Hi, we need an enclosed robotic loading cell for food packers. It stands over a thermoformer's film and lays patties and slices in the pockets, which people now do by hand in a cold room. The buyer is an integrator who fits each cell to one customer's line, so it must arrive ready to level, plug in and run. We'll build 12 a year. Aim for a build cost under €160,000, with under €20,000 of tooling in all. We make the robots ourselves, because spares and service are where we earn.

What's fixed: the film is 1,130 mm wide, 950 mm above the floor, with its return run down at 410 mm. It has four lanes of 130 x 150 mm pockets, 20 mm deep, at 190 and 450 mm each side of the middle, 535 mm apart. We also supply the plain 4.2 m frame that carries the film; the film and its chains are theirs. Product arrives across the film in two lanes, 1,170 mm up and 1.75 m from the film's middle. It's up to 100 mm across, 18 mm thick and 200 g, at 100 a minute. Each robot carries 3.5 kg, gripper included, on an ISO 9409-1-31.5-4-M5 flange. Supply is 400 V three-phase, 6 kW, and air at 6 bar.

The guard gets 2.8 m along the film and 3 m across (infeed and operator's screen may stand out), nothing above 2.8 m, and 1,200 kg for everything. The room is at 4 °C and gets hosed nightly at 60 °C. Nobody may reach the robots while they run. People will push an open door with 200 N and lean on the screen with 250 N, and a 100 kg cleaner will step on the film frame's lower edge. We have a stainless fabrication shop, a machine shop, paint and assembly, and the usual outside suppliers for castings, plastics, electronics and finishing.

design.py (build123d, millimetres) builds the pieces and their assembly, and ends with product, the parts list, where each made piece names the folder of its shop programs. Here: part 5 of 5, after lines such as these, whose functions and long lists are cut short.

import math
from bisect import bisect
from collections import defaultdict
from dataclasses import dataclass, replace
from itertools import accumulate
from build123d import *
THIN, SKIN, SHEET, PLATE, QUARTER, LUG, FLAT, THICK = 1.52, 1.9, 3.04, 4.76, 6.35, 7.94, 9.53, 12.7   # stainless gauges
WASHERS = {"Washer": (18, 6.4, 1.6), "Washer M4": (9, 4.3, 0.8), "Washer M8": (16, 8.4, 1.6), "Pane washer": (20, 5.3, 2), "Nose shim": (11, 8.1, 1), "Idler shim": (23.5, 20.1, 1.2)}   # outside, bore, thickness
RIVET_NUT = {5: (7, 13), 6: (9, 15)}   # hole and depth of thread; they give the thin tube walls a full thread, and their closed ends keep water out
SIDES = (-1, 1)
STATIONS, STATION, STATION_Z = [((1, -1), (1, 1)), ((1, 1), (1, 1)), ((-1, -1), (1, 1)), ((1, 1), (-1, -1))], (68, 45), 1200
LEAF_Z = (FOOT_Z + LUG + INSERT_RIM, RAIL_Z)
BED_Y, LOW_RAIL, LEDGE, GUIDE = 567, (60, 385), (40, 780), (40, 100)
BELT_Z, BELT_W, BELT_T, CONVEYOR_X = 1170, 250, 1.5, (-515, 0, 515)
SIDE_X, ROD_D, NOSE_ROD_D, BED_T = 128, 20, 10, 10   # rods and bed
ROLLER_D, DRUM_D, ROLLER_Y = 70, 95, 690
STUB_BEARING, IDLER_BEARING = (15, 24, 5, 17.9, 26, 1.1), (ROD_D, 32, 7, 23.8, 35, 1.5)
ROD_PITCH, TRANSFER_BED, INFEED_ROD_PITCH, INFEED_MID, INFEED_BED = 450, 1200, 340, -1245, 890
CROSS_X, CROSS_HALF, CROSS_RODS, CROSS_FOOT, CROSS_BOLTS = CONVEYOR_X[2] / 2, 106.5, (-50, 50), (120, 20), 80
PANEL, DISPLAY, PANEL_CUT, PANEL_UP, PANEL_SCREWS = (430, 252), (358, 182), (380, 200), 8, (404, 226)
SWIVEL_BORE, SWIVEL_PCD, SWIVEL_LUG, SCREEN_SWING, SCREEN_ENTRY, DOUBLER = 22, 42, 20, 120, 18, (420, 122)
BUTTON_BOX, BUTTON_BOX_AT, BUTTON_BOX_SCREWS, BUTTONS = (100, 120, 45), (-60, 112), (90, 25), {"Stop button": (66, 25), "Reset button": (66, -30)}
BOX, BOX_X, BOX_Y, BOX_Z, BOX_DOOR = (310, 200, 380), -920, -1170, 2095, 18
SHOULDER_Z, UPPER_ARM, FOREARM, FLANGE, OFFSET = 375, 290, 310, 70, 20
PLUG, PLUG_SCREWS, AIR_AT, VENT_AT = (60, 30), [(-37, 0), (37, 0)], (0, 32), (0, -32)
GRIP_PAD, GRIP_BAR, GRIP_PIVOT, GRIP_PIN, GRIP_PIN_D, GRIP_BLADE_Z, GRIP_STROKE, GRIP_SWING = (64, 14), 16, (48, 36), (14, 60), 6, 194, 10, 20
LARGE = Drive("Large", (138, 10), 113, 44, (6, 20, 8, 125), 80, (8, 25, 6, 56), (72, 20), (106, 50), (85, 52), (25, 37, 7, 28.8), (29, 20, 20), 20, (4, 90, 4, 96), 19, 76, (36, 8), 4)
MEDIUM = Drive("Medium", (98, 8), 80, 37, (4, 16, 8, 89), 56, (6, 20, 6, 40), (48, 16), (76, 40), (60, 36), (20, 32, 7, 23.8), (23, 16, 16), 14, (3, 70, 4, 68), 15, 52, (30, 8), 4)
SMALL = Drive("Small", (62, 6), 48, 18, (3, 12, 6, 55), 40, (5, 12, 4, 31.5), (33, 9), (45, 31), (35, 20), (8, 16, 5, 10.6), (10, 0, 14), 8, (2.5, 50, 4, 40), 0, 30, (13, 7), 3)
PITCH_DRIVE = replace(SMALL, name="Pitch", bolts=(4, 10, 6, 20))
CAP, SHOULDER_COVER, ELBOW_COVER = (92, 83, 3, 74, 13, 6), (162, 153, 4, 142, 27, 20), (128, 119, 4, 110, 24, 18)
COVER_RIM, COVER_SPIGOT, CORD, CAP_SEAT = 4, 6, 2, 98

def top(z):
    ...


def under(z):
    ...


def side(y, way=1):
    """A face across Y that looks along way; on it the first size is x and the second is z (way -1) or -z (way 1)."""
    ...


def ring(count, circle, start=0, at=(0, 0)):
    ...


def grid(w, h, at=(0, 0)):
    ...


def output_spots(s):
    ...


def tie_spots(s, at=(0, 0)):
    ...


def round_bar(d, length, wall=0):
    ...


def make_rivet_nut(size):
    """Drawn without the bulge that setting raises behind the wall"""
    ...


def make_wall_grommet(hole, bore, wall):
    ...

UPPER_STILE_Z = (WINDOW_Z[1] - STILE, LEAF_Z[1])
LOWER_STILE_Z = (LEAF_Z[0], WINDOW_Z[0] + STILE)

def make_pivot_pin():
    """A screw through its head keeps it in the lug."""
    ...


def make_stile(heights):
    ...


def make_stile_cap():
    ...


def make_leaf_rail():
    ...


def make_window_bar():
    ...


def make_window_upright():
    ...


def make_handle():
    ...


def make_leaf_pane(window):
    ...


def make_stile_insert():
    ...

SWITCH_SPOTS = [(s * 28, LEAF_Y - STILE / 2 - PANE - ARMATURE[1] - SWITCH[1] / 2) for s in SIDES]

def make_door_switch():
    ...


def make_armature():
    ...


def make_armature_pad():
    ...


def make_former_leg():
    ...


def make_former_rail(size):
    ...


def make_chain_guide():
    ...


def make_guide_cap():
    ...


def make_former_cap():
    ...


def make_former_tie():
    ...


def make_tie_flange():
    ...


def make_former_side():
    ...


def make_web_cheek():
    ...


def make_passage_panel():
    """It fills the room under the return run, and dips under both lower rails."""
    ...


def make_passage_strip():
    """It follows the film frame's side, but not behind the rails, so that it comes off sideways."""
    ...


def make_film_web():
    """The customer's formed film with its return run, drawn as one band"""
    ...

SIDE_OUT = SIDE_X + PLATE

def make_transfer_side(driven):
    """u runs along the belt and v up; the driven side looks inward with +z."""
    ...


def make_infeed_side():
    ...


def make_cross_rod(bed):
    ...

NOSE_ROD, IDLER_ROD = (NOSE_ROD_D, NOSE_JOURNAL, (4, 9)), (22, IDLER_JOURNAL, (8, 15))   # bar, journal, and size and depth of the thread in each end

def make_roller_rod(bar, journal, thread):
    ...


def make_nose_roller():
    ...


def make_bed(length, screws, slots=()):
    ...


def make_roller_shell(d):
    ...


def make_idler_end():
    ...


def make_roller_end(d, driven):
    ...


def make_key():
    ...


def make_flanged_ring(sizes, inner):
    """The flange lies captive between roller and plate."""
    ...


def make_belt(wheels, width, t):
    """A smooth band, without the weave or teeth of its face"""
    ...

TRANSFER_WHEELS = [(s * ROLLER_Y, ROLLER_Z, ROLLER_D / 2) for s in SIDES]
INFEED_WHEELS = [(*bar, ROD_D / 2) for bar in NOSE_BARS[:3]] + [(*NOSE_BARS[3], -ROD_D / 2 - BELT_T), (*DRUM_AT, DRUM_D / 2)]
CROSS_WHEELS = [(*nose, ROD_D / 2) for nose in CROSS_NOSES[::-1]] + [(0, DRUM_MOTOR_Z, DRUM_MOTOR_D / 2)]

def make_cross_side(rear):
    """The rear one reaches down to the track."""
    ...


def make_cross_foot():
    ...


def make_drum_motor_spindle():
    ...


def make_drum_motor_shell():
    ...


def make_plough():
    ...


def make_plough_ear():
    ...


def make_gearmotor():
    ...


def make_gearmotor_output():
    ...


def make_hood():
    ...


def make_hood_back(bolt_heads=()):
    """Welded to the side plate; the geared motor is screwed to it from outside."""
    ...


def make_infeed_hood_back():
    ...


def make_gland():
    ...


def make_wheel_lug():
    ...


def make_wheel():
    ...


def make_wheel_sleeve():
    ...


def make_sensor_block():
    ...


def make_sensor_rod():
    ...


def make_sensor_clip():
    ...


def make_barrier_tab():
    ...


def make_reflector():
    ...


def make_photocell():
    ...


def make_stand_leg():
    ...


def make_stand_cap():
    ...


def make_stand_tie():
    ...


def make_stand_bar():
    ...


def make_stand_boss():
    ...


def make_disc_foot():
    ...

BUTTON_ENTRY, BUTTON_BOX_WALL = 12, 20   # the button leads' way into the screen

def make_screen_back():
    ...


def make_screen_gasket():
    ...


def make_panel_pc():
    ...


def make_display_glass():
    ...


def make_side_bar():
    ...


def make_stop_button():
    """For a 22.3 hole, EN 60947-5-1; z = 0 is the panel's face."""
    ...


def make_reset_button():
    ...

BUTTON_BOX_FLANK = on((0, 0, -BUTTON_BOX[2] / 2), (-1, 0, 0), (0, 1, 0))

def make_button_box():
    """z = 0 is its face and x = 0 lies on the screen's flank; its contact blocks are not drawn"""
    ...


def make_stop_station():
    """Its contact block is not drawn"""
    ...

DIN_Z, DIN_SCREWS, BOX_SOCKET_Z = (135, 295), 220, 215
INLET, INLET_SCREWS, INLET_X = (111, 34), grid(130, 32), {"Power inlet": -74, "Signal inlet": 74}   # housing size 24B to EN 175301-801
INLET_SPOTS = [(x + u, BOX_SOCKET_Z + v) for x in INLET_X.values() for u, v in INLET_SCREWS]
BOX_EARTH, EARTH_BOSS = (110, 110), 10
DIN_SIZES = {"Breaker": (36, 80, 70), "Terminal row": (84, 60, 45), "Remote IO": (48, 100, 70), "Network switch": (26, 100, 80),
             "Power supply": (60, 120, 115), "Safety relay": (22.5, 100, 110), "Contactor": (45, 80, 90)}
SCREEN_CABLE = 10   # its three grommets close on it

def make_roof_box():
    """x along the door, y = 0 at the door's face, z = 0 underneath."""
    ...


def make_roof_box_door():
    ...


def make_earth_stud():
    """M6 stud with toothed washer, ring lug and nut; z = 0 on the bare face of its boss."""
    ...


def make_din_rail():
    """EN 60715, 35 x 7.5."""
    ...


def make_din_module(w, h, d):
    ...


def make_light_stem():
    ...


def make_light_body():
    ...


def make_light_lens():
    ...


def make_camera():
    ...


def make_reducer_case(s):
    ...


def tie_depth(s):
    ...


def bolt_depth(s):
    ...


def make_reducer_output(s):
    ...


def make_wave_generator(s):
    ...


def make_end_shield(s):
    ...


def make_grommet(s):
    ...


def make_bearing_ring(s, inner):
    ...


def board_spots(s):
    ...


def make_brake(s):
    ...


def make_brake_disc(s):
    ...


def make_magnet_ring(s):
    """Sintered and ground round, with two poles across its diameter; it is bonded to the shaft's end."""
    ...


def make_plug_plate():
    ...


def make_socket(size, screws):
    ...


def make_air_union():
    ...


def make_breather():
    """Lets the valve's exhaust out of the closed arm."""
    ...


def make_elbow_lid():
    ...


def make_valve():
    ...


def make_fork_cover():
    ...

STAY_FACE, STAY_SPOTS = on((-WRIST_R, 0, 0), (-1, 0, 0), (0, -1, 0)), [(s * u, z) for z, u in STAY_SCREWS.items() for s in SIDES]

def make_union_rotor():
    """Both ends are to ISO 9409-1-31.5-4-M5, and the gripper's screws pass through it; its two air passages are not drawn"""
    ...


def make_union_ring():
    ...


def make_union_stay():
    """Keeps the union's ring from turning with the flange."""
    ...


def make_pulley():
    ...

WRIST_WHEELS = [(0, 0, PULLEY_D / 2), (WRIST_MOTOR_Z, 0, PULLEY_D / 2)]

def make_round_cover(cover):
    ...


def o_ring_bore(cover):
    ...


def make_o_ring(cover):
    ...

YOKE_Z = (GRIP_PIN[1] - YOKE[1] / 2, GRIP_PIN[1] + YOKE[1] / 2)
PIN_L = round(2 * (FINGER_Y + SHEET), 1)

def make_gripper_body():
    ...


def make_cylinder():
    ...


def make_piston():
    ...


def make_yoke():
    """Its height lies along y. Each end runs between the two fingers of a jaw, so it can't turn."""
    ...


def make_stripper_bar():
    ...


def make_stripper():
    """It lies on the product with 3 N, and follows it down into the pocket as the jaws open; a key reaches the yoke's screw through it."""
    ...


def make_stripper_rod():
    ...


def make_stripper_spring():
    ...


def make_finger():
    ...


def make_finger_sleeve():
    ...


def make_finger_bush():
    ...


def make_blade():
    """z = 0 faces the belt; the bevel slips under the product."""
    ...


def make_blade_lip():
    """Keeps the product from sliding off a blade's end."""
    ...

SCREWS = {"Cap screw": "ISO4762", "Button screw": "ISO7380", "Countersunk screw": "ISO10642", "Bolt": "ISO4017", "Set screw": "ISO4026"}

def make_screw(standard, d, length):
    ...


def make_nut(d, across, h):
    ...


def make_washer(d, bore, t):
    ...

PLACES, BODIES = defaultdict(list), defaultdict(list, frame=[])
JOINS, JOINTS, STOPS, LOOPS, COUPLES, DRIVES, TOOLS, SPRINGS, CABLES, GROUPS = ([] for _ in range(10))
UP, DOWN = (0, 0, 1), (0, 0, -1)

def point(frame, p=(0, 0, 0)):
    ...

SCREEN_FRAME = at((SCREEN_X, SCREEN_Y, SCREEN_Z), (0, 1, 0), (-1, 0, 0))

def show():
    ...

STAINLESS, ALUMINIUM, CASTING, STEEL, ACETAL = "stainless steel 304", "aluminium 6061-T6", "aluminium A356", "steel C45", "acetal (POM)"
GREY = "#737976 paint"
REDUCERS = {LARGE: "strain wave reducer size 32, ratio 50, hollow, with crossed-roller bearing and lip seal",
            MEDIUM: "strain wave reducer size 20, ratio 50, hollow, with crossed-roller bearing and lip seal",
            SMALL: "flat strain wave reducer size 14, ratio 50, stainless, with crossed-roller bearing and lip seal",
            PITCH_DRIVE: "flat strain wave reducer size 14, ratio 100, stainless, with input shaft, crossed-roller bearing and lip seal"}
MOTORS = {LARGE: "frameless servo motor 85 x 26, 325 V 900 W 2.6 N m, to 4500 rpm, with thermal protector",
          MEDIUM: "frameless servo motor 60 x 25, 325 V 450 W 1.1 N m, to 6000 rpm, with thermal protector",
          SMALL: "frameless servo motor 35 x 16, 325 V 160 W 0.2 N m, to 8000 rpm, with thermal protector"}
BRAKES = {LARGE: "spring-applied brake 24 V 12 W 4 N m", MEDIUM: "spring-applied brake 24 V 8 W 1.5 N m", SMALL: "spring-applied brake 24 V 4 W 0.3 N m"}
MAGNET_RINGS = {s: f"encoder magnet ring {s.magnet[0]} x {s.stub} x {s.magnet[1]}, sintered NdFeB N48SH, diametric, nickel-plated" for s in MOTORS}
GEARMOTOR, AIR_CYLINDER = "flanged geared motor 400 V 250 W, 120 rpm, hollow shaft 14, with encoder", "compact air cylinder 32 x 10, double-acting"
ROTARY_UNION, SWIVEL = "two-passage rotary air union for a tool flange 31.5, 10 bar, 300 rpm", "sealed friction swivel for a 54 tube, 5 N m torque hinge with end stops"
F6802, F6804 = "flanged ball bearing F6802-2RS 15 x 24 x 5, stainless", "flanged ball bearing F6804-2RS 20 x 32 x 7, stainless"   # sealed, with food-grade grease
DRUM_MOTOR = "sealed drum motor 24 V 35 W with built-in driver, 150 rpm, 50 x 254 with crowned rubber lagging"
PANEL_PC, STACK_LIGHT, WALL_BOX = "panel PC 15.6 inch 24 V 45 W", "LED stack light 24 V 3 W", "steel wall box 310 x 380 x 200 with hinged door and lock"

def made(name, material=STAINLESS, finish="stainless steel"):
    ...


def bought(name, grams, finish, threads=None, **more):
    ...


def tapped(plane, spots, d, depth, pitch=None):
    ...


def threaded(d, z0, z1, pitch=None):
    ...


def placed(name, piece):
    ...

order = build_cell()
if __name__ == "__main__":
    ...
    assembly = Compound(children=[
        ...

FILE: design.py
        *placed("Small end shield", make_end_shield(SMALL)),  # Small end shield
        *placed("Small grommet", make_grommet(SMALL)),  # Small grommet
        *placed("Small brake", make_brake(SMALL)),  # Small brake
        *placed("Small brake disc", make_brake_disc(SMALL)),  # Small brake disc
        *placed("Cap screw M2.5x50", make_screw("ISO4762", 2.5, 50)),  # Cap screw M2.5x50
        *placed("Small magnet ring", make_magnet_ring(SMALL)),  # Small magnet ring
        *placed("Pulley", make_pulley()),  # Pulley
        *placed("Wrist belt", make_belt(WRIST_WHEELS, 6, 1.2)),  # Wrist belt
        *placed("Fork cover", make_fork_cover()),  # Fork cover
        *placed("Countersunk screw M3x10", make_screw("ISO10642", 3, 10)),  # Countersunk screw M3x10
        *placed("Countersunk screw M4x16", make_screw("ISO10642", 4, 16)),  # Countersunk screw M4x16
        *placed("Small reducer case", make_reducer_case(SMALL)),  # Small reducer case
        *placed("Small reducer output", make_reducer_output(SMALL)),  # Small reducer output
        *placed("Small wave generator", make_wave_generator(SMALL)),  # Small wave generator
        *placed("Cap", make_round_cover(CAP)),  # Cap
        *placed("Cap seal", make_o_ring(CAP)),  # Cap seal
        *placed("Shoulder cover", make_round_cover(SHOULDER_COVER)),  # Shoulder cover
        *placed("Shoulder cover seal", make_o_ring(SHOULDER_COVER)),  # Shoulder cover seal
        *placed("Elbow cover", make_round_cover(ELBOW_COVER)),  # Elbow cover
        *placed("Elbow cover seal", make_o_ring(ELBOW_COVER)),  # Elbow cover seal
        *placed("Elbow lid", make_elbow_lid()),  # Elbow lid
        *placed("Valve", make_valve()),  # Valve
        *placed("Cap screw M3x20", make_screw("ISO4762", 3, 20)),  # Cap screw M3x20
        *placed("Plug plate", make_plug_plate()),  # Plug plate
        *placed("Socket", make_socket(PLUG, PLUG_SCREWS)),  # Socket
        *placed("Cap screw M4x10", make_screw("ISO4762", 4, 10)),  # Cap screw M4x10
        *placed("Air union", make_air_union()),  # Air union
        *placed("Breather", make_breather()),  # Breather
        *placed("Countersunk screw M4x12", make_screw("ISO10642", 4, 12)),  # Countersunk screw M4x12
        *placed("Union rotor", make_union_rotor()),  # Union rotor
        *placed("Union ring", make_union_ring()),  # Union ring
        *placed("Union stay", make_union_stay()),  # Union stay
        *placed("Gripper body", make_gripper_body()),  # Gripper body
        *placed("Cap screw M5x55", make_screw("ISO4762", 5, 55)),  # Cap screw M5x55
        *placed("Cylinder", make_cylinder()),  # Cylinder
        *placed("Piston", make_piston()),  # Piston
        *placed("Cap screw M4x40", make_screw("ISO4762", 4, 40)),  # Cap screw M4x40
        *placed("Yoke", make_yoke()),  # Yoke
        *placed("Stripper", make_stripper()),  # Stripper
        *placed("Stripper rod", make_stripper_rod()),  # Stripper rod
        *placed("Stripper spring", make_stripper_spring()),  # Stripper spring
        *placed("Stripper bar", make_stripper_bar()),  # Stripper bar
        *placed("Finger", make_finger()),  # Finger
        *placed("Blade", make_blade()),  # Blade
        *placed("Blade lip", make_blade_lip()),  # Blade lip
        *placed("Finger pin", round_bar(GRIP_PIN_D, PIN_L)),  # Finger pin
        *placed("Finger bush", make_finger_bush()),  # Finger bush
        *placed("Finger sleeve", make_finger_sleeve()),  # Finger sleeve
        *placed("Button screw M5x16", make_screw("ISO7380", 5, 16)),  # Button screw M5x16
        *placed("Bolt M12x35", make_screw("ISO4017", 12, 35)),  # Bolt M12x35
        *placed("Transfer drive side", make_transfer_side(True)),  # Transfer drive side
        *placed("Wheel lug", make_wheel_lug()),  # Wheel lug
        *placed("Wheel", make_wheel()),  # Wheel
        *placed("Wheel sleeve", make_wheel_sleeve()),  # Wheel sleeve
        *placed("Cap screw M8x35", make_screw("ISO4762", 8, 35)),  # Cap screw M8x35
        *placed("Stub bearing inner", make_flanged_ring(STUB_BEARING, True)),  # Stub bearing inner
        *placed("Stub bearing outer", make_flanged_ring(STUB_BEARING, False)),  # Stub bearing outer
        *placed("Idler bearing inner", make_flanged_ring(IDLER_BEARING, True)),  # Idler bearing inner
        *placed("Idler bearing outer", make_flanged_ring(IDLER_BEARING, False)),  # Idler bearing outer
        *placed("Idler rod", make_roller_rod(*IDLER_ROD)),  # Idler rod
        *placed("Idler shim", make_washer(*WASHERS["Idler shim"])),  # Idler shim
        *placed("Transfer idle side", make_transfer_side(False)),  # Transfer idle side

        *placed("Hood back", make_hood_back()),  # Hood back
        *placed("Gland", make_gland()),  # Gland
        *placed("Gland nut", make_nut(16, 19, 3)),  # Gland nut
        *placed("Gearmotor", make_gearmotor()),  # Gearmotor
        *placed("Gearmotor output", make_gearmotor_output()),  # Gearmotor output
        *placed("Cap screw M6x16", make_screw("ISO4762", 6, 16)),  # Cap screw M6x16
        *placed("Countersunk screw M5x20", make_screw("ISO10642", 5, 20)),  # Countersunk screw M5x20
        *placed("Hood", make_hood()),  # Hood
        *placed("Bed rod", make_cross_rod(True)),  # Bed rod
        *placed("Bolt M8x16", make_screw("ISO4017", 8, 16)),  # Bolt M8x16
        *placed("Washer M8", make_washer(*WASHERS["Washer M8"])),  # Washer M8
        *placed("Transfer bed", make_bed(TRANSFER_BED, [0], (-ROD_PITCH, ROD_PITCH))),  # Transfer bed
        *placed("Roller shell", make_roller_shell(ROLLER_D)),  # Roller shell
        *placed("Idler end", make_idler_end()),  # Idler end
        *placed("Roller end", make_roller_end(ROLLER_D, False)),  # Roller end
        *placed("Roller drive end", make_roller_end(ROLLER_D, True)),  # Roller drive end
        *placed("Key", make_key()),  # Key
        *placed("Transfer belt", make_belt(TRANSFER_WHEELS, BELT_W, BELT_T)),  # Transfer belt
        *placed("Sensor block", make_sensor_block()),  # Sensor block
        *placed("Cap screw M5x30", make_screw("ISO4762", 5, 30)),  # Cap screw M5x30
        *placed("Sensor rod", make_sensor_rod()),  # Sensor rod
        *placed("Sensor clip", make_sensor_clip()),  # Sensor clip
        *placed("Photocell", make_photocell()),  # Photocell
        *placed("Set screw M5x6", make_screw("ISO4026", 5, 6)),  # Set screw M5x6
        *placed("Bolt M6x20", make_screw("ISO4017", 6, 20)),  # Bolt M6x20
        *placed("Plough ear", make_plough_ear()),  # Plough ear
        *placed("Plough", make_plough()),  # Plough
        *placed("Cross rear side", make_cross_side(True)),  # Cross rear side
        *placed("Cross foot", make_cross_foot()),  # Cross foot
        *placed("Cross bed", make_bed(2 * CROSS_HALF - ROD_D - 10, CROSS_RODS)),  # Cross bed
        *placed("Nose rod", make_roller_rod(*NOSE_ROD)),  # Nose rod
        *placed("Bolt M6x16", make_screw("ISO4017", 6, 16)),  # Bolt M6x16
        *placed("Nose roller", make_nose_roller()),  # Nose roller
        *placed("Nose shim", make_washer(*WASHERS["Nose shim"])),  # Nose shim
        *placed("Nose bearing inner", make_bearing_ring(SMALL, True)),  # Nose bearing inner
        *placed("Nose bearing outer", make_bearing_ring(SMALL, False)),  # Nose bearing outer
        *placed("Drum motor spindle", make_drum_motor_spindle()),  # Drum motor spindle
        *placed("Drum motor shell", make_drum_motor_shell()),  # Drum motor shell
        *placed("Lock nut M12", make_nut(12, 18, 6)),  # Lock nut M12
        *placed("Cross belt", make_belt(CROSS_WHEELS, BELT_W, BELT_T)),  # Cross belt
        *placed("Cross front side", make_cross_side(False)),  # Cross front side
        *placed("Bolt M6x35", make_screw("ISO4017", 6, 35)),  # Bolt M6x35
        *placed("Former leg", make_former_leg()),  # Former leg
        *placed("Former rail", make_former_rail(LOW_RAIL[0])),  # Former rail
        *placed("Former ledge", make_former_rail(LEDGE[0])),  # Former ledge
        *placed("Chain guide", make_chain_guide()),  # Chain guide
        *placed("Guide cap", make_guide_cap()),  # Guide cap
        *placed("Former cap", make_former_cap()),  # Former cap
        *placed("Former side", make_former_side()),  # Former side
        *placed("Web cheek", make_web_cheek()),  # Web cheek
        *placed("Washer", make_washer(*WASHERS["Washer"])),  # Washer
        *placed("Button screw M6x35", make_screw("ISO7380", 6, 35)),  # Button screw M6x35
        *placed("Film web", make_film_web()),  # Film web
        *placed("Former tie", make_former_tie()),  # Former tie
        *placed("Tie flange", make_tie_flange()),  # Tie flange
        *placed("Passage panel", make_passage_panel()),  # Passage panel
        *placed("Passage strip", make_passage_strip()),  # Passage strip
        *placed("Stand leg", make_stand_leg()),  # Stand leg
        *placed("Stand tie", make_stand_tie()),  # Stand tie
        *placed("Stand cap", make_stand_cap()),  # Stand cap
        *placed("Cross rod", make_cross_rod(False)),  # Cross rod
        *placed("Stand bar", make_stand_bar()),  # Stand bar
        *placed("Stand boss", make_stand_boss()),  # Stand boss
        *placed("Disc foot", make_disc_foot()),  # Disc foot
        *placed("Nut M16", make_nut(16, 24, 14.8)),  # Nut M16
        *placed("Infeed drive side", make_infeed_side()),  # Infeed drive side
        *placed("Barrier tab", make_barrier_tab()),  # Barrier tab
        *placed("Infeed idle side", make_infeed_side()),  # Infeed idle side
        *placed("Infeed hood back", make_infeed_hood_back()),  # Infeed hood back
        *placed("Infeed bed", make_bed(INFEED_BED, [0], (-INFEED_ROD_PITCH, INFEED_ROD_PITCH))),  # Infeed bed
        *placed("Drum shell", make_roller_shell(DRUM_D)),  # Drum shell
        *placed("Drum end", make_roller_end(DRUM_D, False)),  # Drum end
        *placed("Drum drive end", make_roller_end(DRUM_D, True)),  # Drum drive end
        *placed("Infeed belt", make_belt(INFEED_WHEELS, BELT_W, BELT_T)),  # Infeed belt
        *placed("Reflector", make_reflector()),  # Reflector
        *placed("Side bar", make_side_bar()),  # Side bar
        *placed("Button screw M6x16", make_screw("ISO7380", 6, 16)),  # Button screw M6x16
        *placed("Panel PC", make_panel_pc()),  # Panel PC
        *placed("Display glass", make_display_glass()),  # Display glass
        *placed("Button screw M4x8", make_screw("ISO7380", 4, 8)),  # Button screw M4x8
        *placed("Stop button", make_stop_button()),  # Stop button
        *placed("Reset button", make_reset_button()),  # Reset button
        *placed("Button box", make_button_box()),  # Button box
        *placed("Button grommet", make_wall_grommet(BUTTON_ENTRY, 8.5, SKIN + BUTTON_BOX_WALL)),  # Button grommet
        *placed("Stop station", make_stop_station()),  # Stop station
        *placed("Cap screw M5x10", make_screw("ISO4762", 5, 10)),  # Cap screw M5x10
        *placed("Screen gasket", make_screen_gasket()),  # Screen gasket
        *placed("Screen back", make_screen_back()),  # Screen back
        *placed("Button screw M5x8", make_screw("ISO7380", 5, 8)),  # Button screw M5x8
        *placed("Roof box", make_roof_box()),  # Roof box
        *placed("Roof box door", make_roof_box_door()),  # Roof box door
        *placed("Power inlet", make_socket(INLET, INLET_SCREWS)),  # Power inlet
        *placed("Signal inlet", make_socket(INLET, INLET_SCREWS)),  # Signal inlet
        *placed("Bolt M5x10", make_screw("ISO4017", 5, 10)),  # Bolt M5x10
        *placed("Box grommet", make_wall_grommet(20, SCREEN_CABLE, 1.5)),  # Box grommet
        *placed("Earth stud", make_earth_stud()),  # Earth stud
        *placed("DIN rail", make_din_rail()),  # DIN rail
        *placed("Breaker", make_din_module(*DIN_SIZES["Breaker"])),  # Breaker
        *placed("Terminal row", make_din_module(*DIN_SIZES["Terminal row"])),  # Terminal row
        *placed("Remote IO", make_din_module(*DIN_SIZES["Remote IO"])),  # Remote IO
        *placed("Network switch", make_din_module(*DIN_SIZES["Network switch"])),  # Network switch
        *placed("Power supply", make_din_module(*DIN_SIZES["Power supply"])),  # Power supply
        *placed("Safety relay", make_din_module(*DIN_SIZES["Safety relay"])),  # Safety relay
        *placed("Contactor", make_din_module(*DIN_SIZES["Contactor"])),  # Contactor
        *placed("Light stem", make_light_stem()),  # Light stem
        *placed("Light body", make_light_body()),  # Light body
        *placed("Light lens", make_light_lens()),  # Light lens
        *placed("Camera", make_camera()),  # Camera
        *placed("Stile", make_stile(LEAF_Z)),  # Stile
        *placed("Leaf rail", make_leaf_rail()),  # Leaf rail
        *placed("Lower stile", make_stile(LOWER_STILE_Z)),  # Lower stile
        *placed("Upper stile", make_stile(UPPER_STILE_Z)),  # Upper stile
        *placed("Window bar", make_window_bar()),  # Window bar
        *placed("Window upright", make_window_upright()),  # Window upright
        *placed("Stile cap", make_stile_cap()),  # Stile cap
        *placed("Handle", make_handle()),  # Handle
        *placed("Armature pad", make_armature_pad()),  # Armature pad
        *placed("Rivet nut M5", make_rivet_nut(5)),  # Rivet nut M5
        *placed("Stile insert", make_stile_insert()),  # Stile insert
        *placed("Front pane", make_leaf_pane(True)),  # Front pane
        *placed("Armature", make_armature()),  # Armature
        *placed("Door switch", make_door_switch()),  # Door switch
        *placed("Pivot pin", make_pivot_pin()),  # Pivot pin
        *placed("Rear pane", make_leaf_pane(False)),  # Rear pane
    ])

    product = {
        "name": "Robotic loading cell",
        "yearly": 12,
        "pieces": {
            **made("Roof beam"),
            **made("Robot beam"),
            **made("Robot pad"),
            "Dowel 8x20": {"bought": "ISO2338 8x20"},
            **made("End rail"),
            **made("Side rail"),
            **made("Cable post"),
            **made("Sill"),
            **made("Inner post"),
            **made("Corner post"),
            **made("End brace left"),
            **made("Skew brace left"),
            **made("Long brace left"),
            **made("Tie"),
            **made("Foot plate"),
            **made("Pivot lug"),
            **made("Upper lug"),
            **made("Stop peg"),
            **made("Eccentric peg"),
            **made("Gap strip"),
            **made("Switch plate"),
            **made("Pane tab"),
            **made("End brace right"),
            **made("Skew brace right"),
            **made("Long brace right"),
            **made("Track hanger"),
            **made("Front track"),
            "Rivet nut M6": bought("closed-end flush knurled blind rivet nut M6", 5, "stainless steel", tapped(top(0), [(0, 0)], 6, RIVET_NUT[6][1])),
            **made("Rear track"),
            **made("Side duct"),
            **made("Cross duct"),
            **made("Flap bar"),
            **made("Flap rod"),
            **made("Box saddle"),
            **made("Light plate"),
            **made("Camera plate"),
            **made("Arm cheek"),
            **made("Arm flange"),
            **made("Screen arm", STAINLESS, "polished stainless steel"),
            "Arm grommet": bought("silicone cable grommet 10 x 32 x 8", 10, "black rubber", material="silicone"),
            "Swivel spigot": bought(SWIVEL, 320, "stainless steel"),
            "Swivel collar": bought(SWIVEL, 310, "polished stainless steel", tapped(under(0), ring(4, SWIVEL_PCD, 45), 5, 14)),
            **made("Screen housing", STAINLESS, "#8a8c8e stainless steel"),
            **made("Screen doubler"),
            "Screen grommet": bought("silicone cable grommet 10 x 18 x 8", 2.6, "black rubber", material="silicone"),
            "Post grommet": bought("silicone cable grommet 25 x 32 x 3", 2.6, "black rubber", material="silicone"),
            "Cone foot": bought("hygienic levelling foot M20, polymer cone 116", 900, "black plastic", threaded(20, 200, 112)),
            "Lock nut M20": {"bought": "ISO4035 M20"},
            **made("Side pane", "PC", "clear"),
            "Pane washer": bought("stainless sealing washer 5.3 x 20 x 2 with bonded EPDM", 2.8, "stainless steel"),
            **made("Top pane", "PC", "clear"),
            **made("Flap pane", "PC", "clear"),
            **made("Robot plate"),
            **made("Base", CASTING, GREY),
            **made("Large motor shaft", STEEL, "steel"),
            "Large rotor": bought(MOTORS[LARGE], 210, "steel"),
            "Large bearing inner": {"bought": "BEARING 6805"},
            "Large bearing outer": {"bought": "BEARING 6805"},
            **made("Large motor can", ALUMINIUM, "aluminium"),
            "Large wave spring": bought("bearing preload wave spring for a 37 bore", 0.4, "steel", material="spring steel", flexible=True),
            "Large stator": bought(MOTORS[LARGE], 620, "copper"),
            **made("Large end shield", ALUMINIUM, "aluminium"),
            "Large grommet": bought("silicone cable grommet 4.8 x 6.7 x 10.5", 0.17, "black rubber", material="silicone"),
            "Large brake": bought(BRAKES[LARGE], 620, "zinc steel", tapped(under(LARGE.board_z), board_spots(LARGE), 2, 6)),
            "Large brake disc": bought(BRAKES[LARGE], 60, "steel"),
            "Motor plug": bought("keyed 8-way motor plug 400 V 12 A", 0.6, "black plastic", material="PA6"),
            "Large reducer case": bought(REDUCERS[LARGE], 1500, "black steel", tapped(under(0), tie_spots(LARGE), LARGE.ties[0], tie_depth(LARGE))),
            "Large reducer output": bought(REDUCERS[LARGE], 1250, "steel", tapped(top(LARGE.length), output_spots(LARGE), LARGE.bolts[0], bolt_depth(LARGE))),
            "Large wave generator": bought(REDUCERS[LARGE], 400, "steel"),
            "Dowel 5x10": {"bought": "ISO2338 5x10"},
            "Large magnet ring": bought(MAGNET_RINGS[LARGE], 34, "nickel", material="magnet NdFeB"),
            **made("Encoder board", "FR4", "green"),
            **made("Large cable tube"),
            "Large tube bush": bought("bell-mouth cable bush for an 18 bore", 0.3, "white plastic", material=ACETAL),
            "Large face seal": bought("axial lip seal 144 x 133 x 6, food grade", 18, "black rubber", material="rubber FKM"),
            **made("Shoulder", CASTING, GREY),
            **made("Upper arm", CASTING, GREY),
            **made("Medium motor shaft", STEEL, "steel"),
            "Medium rotor": bought(MOTORS[MEDIUM], 75, "steel"),
            "Medium bearing inner": {"bought": "BEARING 6804"},
            "Medium bearing outer": {"bought": "BEARING 6804"},
            **made("Medium motor can", ALUMINIUM, "aluminium"),
            "Medium wave spring": bought("bearing preload wave spring for a 32 bore", 0.3, "steel", material="spring steel", flexible=True),
            "Medium stator": bought(MOTORS[MEDIUM], 270, "copper"),
            **made("Medium end shield", ALUMINIUM, "aluminium"),
            "Medium grommet": bought("silicone cable grommet 4.8 x 6.7 x 10.5", 0.17, "black rubber", material="silicone"),
            "Medium brake": bought(BRAKES[MEDIUM], 260, "zinc steel", tapped(under(MEDIUM.board_z), board_spots(MEDIUM), 2, 6)),
            "Medium brake disc": bought(BRAKES[MEDIUM], 25, "steel"),
            "Medium reducer case": bought(REDUCERS[MEDIUM], 520, "black steel", tapped(under(0), tie_spots(MEDIUM), MEDIUM.ties[0], tie_depth(MEDIUM))),
            "Medium reducer output": bought(REDUCERS[MEDIUM], 400, "steel", tapped(top(MEDIUM.length), output_spots(MEDIUM), MEDIUM.bolts[0], bolt_depth(MEDIUM))),
            "Medium wave generator": bought(REDUCERS[MEDIUM], 120, "steel"),
            "Medium magnet ring": bought(MAGNET_RINGS[MEDIUM], 25, "nickel", material="magnet NdFeB"),
            **made("Medium cable tube"),
            "Medium tube bush": bought("bell-mouth cable bush for a 14 bore", 0.25, "white plastic", material=ACETAL),
            "Medium face seal": bought("axial lip seal 104 x 93 x 6, food grade", 13, "black rubber", material="rubber FKM"),
            **made("Elbow", CASTING, GREY),
            **made("Forearm", CASTING, GREY),
            **made("Wrist fork", ALUMINIUM, "black anodised aluminium"),
            **made("Wrist body", ALUMINIUM, "black anodised aluminium"),
            "Hose fitting": bought("swivel elbow M5 for 4 mm hose, with an inner barb", 5, "nickel", threaded(5, 0, -5)),
            "Pitch reducer case": bought(REDUCERS[PITCH_DRIVE], 140, "#2a2a2a stainless steel", tapped(under(0), tie_spots(PITCH_DRIVE), PITCH_DRIVE.ties[0], tie_depth(PITCH_DRIVE))),
            "Pitch reducer output": bought(REDUCERS[PITCH_DRIVE], 60, "stainless steel", tapped(top(PITCH_DRIVE.length), output_spots(PITCH_DRIVE), PITCH_DRIVE.bolts[0], bolt_depth(PITCH_DRIVE))),
            "Pitch wave generator": bought(REDUCERS[PITCH_DRIVE], 26, "steel"),
            **made("Trunnion"),
            "Trunnion seal": bought("radial lip seal 28 x 35 x 4, food grade", 1.8, "black rubber", material="rubber FKM"),
            **made("Motor slide"),
            "Washer M4": {"bought": "ISO7089 M4", "finish": "stainless steel"},
            **made("Small motor shaft", STEEL, "steel"),
            "Small rotor": bought(MOTORS[SMALL], 18, "steel"),
            "Small bearing inner": {"bought": "BEARING 688"},
            "Small bearing outer": {"bought": "BEARING 688"},
            **made("Small motor can", ALUMINIUM, "aluminium"),
            "Small wave spring": bought("bearing preload wave spring for a 16 bore", 0.15, "steel", material="spring steel", flexible=True),
            "Small stator": bought(MOTORS[SMALL], 70, "copper"),
            **made("Small end shield", ALUMINIUM, "aluminium"),
            "Small grommet": bought("silicone cable grommet 4.8 x 6.7 x 7.5", 0.17, "black rubber", material="silicone"),
            "Small brake": bought(BRAKES[SMALL], 60, "zinc steel", tapped(under(SMALL.board_z), board_spots(SMALL), 2, 6)),
            "Small brake disc": bought(BRAKES[SMALL], 6, "steel"),
            "Small magnet ring": bought(MAGNET_RINGS[SMALL], 5, "nickel", material="magnet NdFeB"),
            "Pulley": bought("timing pulley 24-2GT-6", 4, "aluminium"),
            "Wrist belt": bought("timing belt 250-2GT-6", 3, "black rubber", material="rubber CR"),
            **made("Fork cover", ALUMINIUM, "black anodised aluminium"),
            "Small reducer case": bought(REDUCERS[SMALL], 130, "#2a2a2a stainless steel", tapped(under(0), tie_spots(SMALL), SMALL.ties[0], tie_depth(SMALL))),
            "Small reducer output": bought(REDUCERS[SMALL], 80, "stainless steel", tapped(top(SMALL.length), output_spots(SMALL), SMALL.bolts[0], bolt_depth(SMALL))),
            "Small wave generator": bought(REDUCERS[SMALL], 18, "steel"),
            **made("Cap", ALUMINIUM, GREY),
            "Cap seal": {"bought": f"ORING {o_ring_bore(CAP)}x{CORD}"},
            **made("Shoulder cover", ALUMINIUM, GREY),
            "Shoulder cover seal": {"bought": f"ORING {o_ring_bore(SHOULDER_COVER)}x{CORD}"},
            **made("Elbow cover", ALUMINIUM, GREY),
            "Elbow cover seal": {"bought": f"ORING {o_ring_bore(ELBOW_COVER)}x{CORD}"},
            **made("Elbow lid", ALUMINIUM, GREY),
            "Valve": bought("5/2 solenoid valve 24 V 1 W, with a check valve in its inlet", 60, "black plastic"),
            **made("Plug plate"),
            "Socket": bought("keyed 90-pin rack socket, 8.5 A a pin, earthed by its shell", 140, "grey plastic"),
            "Air union": bought("bulkhead air union M8 for 6 mm tube", 14, "nickel", threaded(8, 0, -12)),
            "Breather": bought("sintered exhaust silencer M8", 9, "nickel", threaded(8, 0, -8)),
            "Union rotor": bought(ROTARY_UNION, 125, "aluminium"),
            "Union ring": bought(ROTARY_UNION, 55, "black anodised aluminium", tapped(STAY_FACE, [(u, z - FLANGE) for u, z in STAY_SPOTS[2:]], 4, 8)),
            **made("Union stay"),
            **made("Gripper body", ALUMINIUM, "aluminium"),
            "Cylinder": bought(AIR_CYLINDER, 145, "aluminium"),
            "Piston": bought(AIR_CYLINDER, 50, "stainless steel", tapped(top(YOKE_Z[0] - GRIP_PAD[1]), [(0, 0)], 5, 12)),
            **made("Yoke", ACETAL, "white plastic"),
            **made("Stripper"),
            **made("Stripper rod"),
            **made("Stripper spring"),
            **made("Stripper bar", ACETAL, "white plastic"),
            **made("Finger"),
            **made("Blade"),
            **made("Blade lip"),
            **made("Finger pin"),
            "Finger bush": bought("food-grade polymer sleeve bearing 8 x 10 x 3", 0.12, "blue plastic", material=ACETAL),
            **made("Finger sleeve"),
            **made("Transfer drive side"),
            **made("Wheel lug"),
            **made("Wheel", ACETAL, "white plastic"),
            **made("Wheel sleeve"),
            "Stub bearing inner": bought(F6802, 2.5, "stainless steel"),
            "Stub bearing outer": bought(F6802, 5.5, "stainless steel"),
            "Idler bearing inner": bought(F6804, 6, "stainless steel"),
            "Idler bearing outer": bought(F6804, 14, "stainless steel"),
            **made("Idler rod"),
            "Idler shim": bought("shim washer 20 x 23.5 x 1.2", 1.1, "stainless steel"),
            **made("Transfer idle side"),
            **made("Hood back"),
            "Gland": bought("cable gland M16 x 1.5", 25, "nickel", threaded(16, 0, -8, 1.5)),
            "Gland nut": bought("gland lock nut M16 x 1.5", 2.8, "nickel", tapped(top(3), [(0, 0)], 16, 3, 1.5)),
            "Gearmotor": bought(GEARMOTOR, 7000, "grey paint"),
            "Gearmotor output": bought(GEARMOTOR, 330, "steel"),
            **made("Hood"),
            **made("Bed rod"),
            "Washer M8": {"bought": "ISO7089 M8", "finish": "stainless steel"},
            **made("Transfer bed", "HDPE", "white plastic"),
            **made("Roller shell"),
            **made("Idler end"),
            **made("Roller end"),
            **made("Roller drive end"),
            "Key": bought("parallel key DIN 6885 A 5 x 5 x 40", 8, "stainless steel"),
            "Transfer belt": bought("endless elastic polyurethane conveyor belt 250 x 1.5, 80 Shore A, 2895 long", 1340, "#1a8ae0 plastic", material="TPU"),
            **made("Sensor block"),
            **made("Sensor rod"),
            **made("Sensor clip"),
            "Photocell": bought("photocell M12, 24 V 0.5 W", 25, "stainless steel", threaded(12, 0, -22, 1)),
            **made("Plough ear"),
            **made("Plough", "HDPE", "white plastic"),
            **made("Cross rear side"),
            **made("Cross foot"),
            **made("Cross bed", "HDPE", "white plastic"),
            **made("Nose rod"),
            **made("Nose roller"),
            "Nose shim": bought("shim washer 8 x 11 x 1", 0.35, "stainless steel"),
            "Nose bearing inner": {"bought": "BEARING 688", "finish": "stainless steel"},   # sealed, with food-grade grease
            "Nose bearing outer": {"bought": "BEARING 688", "finish": "stainless steel"},
            "Drum motor spindle": bought(DRUM_MOTOR, 1300, "stainless steel", threaded(12, SIDE_OUT + 8, SIDE_X) + threaded(12, -SIDE_OUT - 8, -SIDE_X)),
            "Drum motor shell": bought(DRUM_MOTOR, 650, "black rubber", material=STAINLESS),
            "Lock nut M12": {"bought": "ISO4035 M12"},
            "Cross belt": bought("endless elastic polyurethane conveyor belt 250 x 1.5, 80 Shore A, 555 long", 260, "#1a8ae0 plastic", material="TPU"),
            **made("Cross front side"),
            **made("Former leg"),
            **made("Former rail"),
            **made("Former ledge"),
            **made("Chain guide"),
            **made("Guide cap"),
            **made("Former cap"),
            **made("Former side"),
            **made("Web cheek", "HDPE", "black plastic"),
            "Washer": bought("wide washer ISO 7093 M6", 2.8, "stainless steel"),
            "Film web": bought("formed film web of the thermoformer", 12000, "white plastic", material="PP", prop=True),
            **made("Former tie"),
            **made("Tie flange"),
            **made("Passage panel"),
            **made("Passage strip"),
            **made("Stand leg"),
            **made("Stand tie"),
            **made("Stand cap"),
            **made("Cross rod"),
            **made("Stand bar"),
            **made("Stand boss"),
            "Disc foot": bought("levelling foot M16 x 175, stainless disc 120", 1750, "stainless steel", threaded(16, 200, 26)),
            "Nut M16": {"bought": "ISO4032 M16"},
            **made("Infeed drive side"),
            **made("Barrier tab"),
            **made("Infeed idle side"),
            **made("Infeed hood back"),
            **made("Infeed bed", "HDPE", "white plastic"),
            **made("Drum shell"),
            **made("Drum end"),
            **made("Drum drive end"),
            "Infeed belt": bought("endless elastic polyurethane conveyor belt 250 x 1.5, 80 Shore A, 2135 long", 990, "#1a8ae0 plastic", material="TPU"),
            "Reflector": bought("screw-in prism reflector M12", 3, "red plastic", threaded(12, 0, -6, 1)),
            **made("Side bar", ACETAL, "#0a62b0 plastic"),
            "Panel PC": bought(PANEL_PC, 4000, "black plastic", tapped(top(0), grid(*PANEL_SCREWS), 4, 7.5)),
            "Display glass": bought(PANEL_PC, 330, "#f2f2f2 plastic", material="glass"),
            "Stop button": bought("emergency stop button 22 mm", 45, "red plastic", threaded(22, 0, -14, 1.5)),
            "Reset button": bought("reset button 22 mm", 25, "blue plastic", threaded(22, 0, -14, 1.5)),
            "Button grommet": bought("silicone cable bush 8.5 x 12 x 22", 1.9, "black rubber", material="silicone"),
            "Button box": bought("side-mounted button box with contact blocks 24 V 2 A", 480, "stainless steel",
                                 tapped(top(0), BUTTONS.values(), 22, 14, 1.5) + tapped(BUTTON_BOX_FLANK, grid(*BUTTON_BOX_SCREWS), 5, 10)),
            "Stop station": bought("stop button box with three contacts 24 V 2 A", 140, "yellow plastic", tapped(top(STATION[1]), [(0, 0)], 22, 14, 1.5)),
            **made("Screen gasket", "silicone", "blue rubber"),
            **made("Screen back"),
            "Roof box": bought(WALL_BOX, 5400, "#dcdcdc paint", tapped(side(BOX[1] - 13.5, -1), [(s * DIN_SCREWS / 2, z) for s in SIDES for z in DIN_Z], 5, 11)
                              + tapped(side(BOX[1]), [(x, -z) for x, z in INLET_SPOTS], 4, 8)
                              + tapped(top(1.5 + EARTH_BOSS), [BOX_EARTH], 6, EARTH_BOSS - 1)),
            "Roof box door": bought(WALL_BOX, 1700, "#dcdcdc paint"),
            "Power inlet": bought("keyed mains inlet 400 V 16 A, size 24B, 24 poles and earth", 260, "grey plastic"),
            "Signal inlet": bought("keyed signal socket, size 24B, with Ethernet and 12 poles 24 V", 220, "grey plastic"),
            "Box grommet": bought("silicone cable grommet 10 x 20 x 1.5", 1.6, "black rubber", material="silicone"),
            "Earth stud": bought("earth stud M6 with ring lug, lock washer and nut", 11, "brass", threaded(6, 0, -8)),
            "DIN rail": bought("DIN rail 35 x 7.5 x 250", 85, "zinc steel"),
            "Breaker": bought("circuit breaker 400 V 6 A, two poles", 220, "white plastic"),
            "Terminal row": bought("four-deck terminal row, 64 ways 24 A, eight of them fused", 420, "grey plastic"),
            "Remote IO": bought("Ethernet I/O module 24 V 4 W, 16 inputs, 16 outputs, 4 encoder counters", 240, "grey plastic"),
            "Network switch": bought("Ethernet switch 24 V 3 W, five ports, two with power", 180, "black plastic"),
            "Power supply": bought("DIN rail power supply 400 V to 24 V, 240 W", 750, "aluminium"),
            "Safety relay": bought("two-channel safety relay 24 V 3 W with monitored reset", 190, "yellow plastic"),
            "Contactor": bought("contactor 400 V 18 A, coil 24 V 4 W", 380, "grey plastic"),
            "Light stem": bought(STACK_LIGHT, 120, "black plastic"),
            "Light body": bought(STACK_LIGHT, 260, "white plastic"),
            "Light lens": bought(STACK_LIGHT, 90, "#7df5b0 plastic"),
            "Camera": bought("sealed vision camera with ring light 24 V 12 W", 650, "stainless steel", tapped(top(0), ring(2, 44), 5, 10)),
            **made("Stile"),
            **made("Leaf rail"),
            **made("Lower stile"),
            **made("Upper stile"),
            **made("Window bar"),
            **made("Window upright"),
            **made("Stile cap"),
            **made("Handle"),
            **made("Armature pad"),
            "Rivet nut M5": bought("closed-end flush knurled blind rivet nut M5", 2.4, "stainless steel", tapped(top(0), [(0, 0)], 5, RIVET_NUT[5][1])),
            "Stile insert": bought("closed ribbed pivot insert for square tube 30 x 30 x 3", 18, "grey plastic", material=ACETAL),
            **made("Front pane", "PC", "clear"),
            "Armature": bought("coded armature plate for a guard lock, 80 x 32 x 6", 115, "nickel"),
            "Door switch": bought("coded magnetic guard lock 24 V 6 W, 500 N", 320, "grey plastic", tapped(top(0), [(x, 0) for x, _ in SWITCH_SPOTS], 5, 10)),
            **made("Pivot pin"),
            **made("Rear pane", "PC", "clear"),
            **{name: {"bought": f"{SCREWS[kind]} M{size}", "finish": "stainless steel"} for name in PLACES for kind, _, size in [name.rpartition(" M")] if kind in SCREWS},
        },
        "bodies": BODIES, "joins": JOINS, "joints": JOINTS, "stops": STOPS, "loops": LOOPS, "couples": COUPLES, "drives": DRIVES, "tools": TOOLS, "springs": SPRINGS,
        # Electrics. The cabinet with both robot controllers, the servo drives, four inverters and the air set stands apart and is left out.
        #   Power inlet, 18 of 24 poles. 400 V 3 ph 16 A, fused in the cabinet: through both contactors in series, and back to the drives and inverters.
        #     Inverter outputs (0.8 A each, peak 1.5): terminal row, then one 4 x 0.75 cable to each geared motor.
        #   Signal inlet: Ethernet from the controllers to the switch; 6 poles from the safety relay for both channels of safe torque off and the air dump.
        #   Switch: both cameras (data and power in one cable), the panel PC, the I/O module and the cabinet.
        #   24 V 10 A from the power supply, behind a 6 A breaker, 9.2 A in all, by the eight fused ways: panel PC 1.9 A; switch with cameras 1.1 A;
        #     I/O module with sensors and light 0.7 A; each drum motor 2 A; front locks 0.5 A; rear locks 0.5 A; safety relay and contactor coils 0.5 A.
        #   One hybrid cable in the screen's arm: 24 V, Ethernet, and the contacts of the stop and reset buttons.
        #   325 V bus, servo drives of 12 A peak, through each arm's socket to a keyed plug on each motor; orange leads.
        #     J1 and J2: 3.5 A, peak 10, in 0.5 mm2 cores, two pins a phase. J3 and J4: 1.8 A, peak 5; J5 and J6: 0.6 A, peak 1.7; in 0.25 mm2 cores.
        #   24 V 4 A from each controller: six brakes (0.5, 0.33 and 0.17 A; each black lead also carries its motor's thermal
        #     protector) and the gripper's valve (40 mA). With the encoders, 86 of the socket's 90 pins are taken.
        #   5 V 0.5 A from each controller: six encoder boards, 50 mA each; one grey screened lead each with supply, RS-485 and the controller's 3 V battery,
        #     on which each board counts its motor's turns while the power is off. Each arm is mastered once, on a gauge at its tool flange.
        #   Air: 6 bar, blue hoses, through the valve in the elbow and the rotary union to both sides of the cylinder.
        #   The five stop buttons and the guard locks open both channels of the safety relay: it drops the contactors, the drum motors' supply, the air
        #     and the drives' safe torque off; the brakes fall in, and the check valves keep the grippers shut. The two buttons inside the guard also cut
        #     the locks' current, which frees the leaves. Only the reset button at the screen, outside the guard, arms the relay again.
        #   Earth: one stud in the roof box, one on the frame, and a core in every motor cable.
        "cables": CABLES,
        "order": order,
        "show": show(),
        "spec": {"grams": 1075000, "volts": 400, "watts": 6000,
                 "work": [{"drive": "left grip", "by": "fluid", "out": "left finger 1", "travel": 19, "newtons": 5000, "rated": 410}],
                 "loads": [{"joint": "front left leaf", "newtons": 200}, {"on": "Screen housing-1", "newtons": 250, "way": DOWN, "at": point(SCREEN_FRAME)}]},
    }
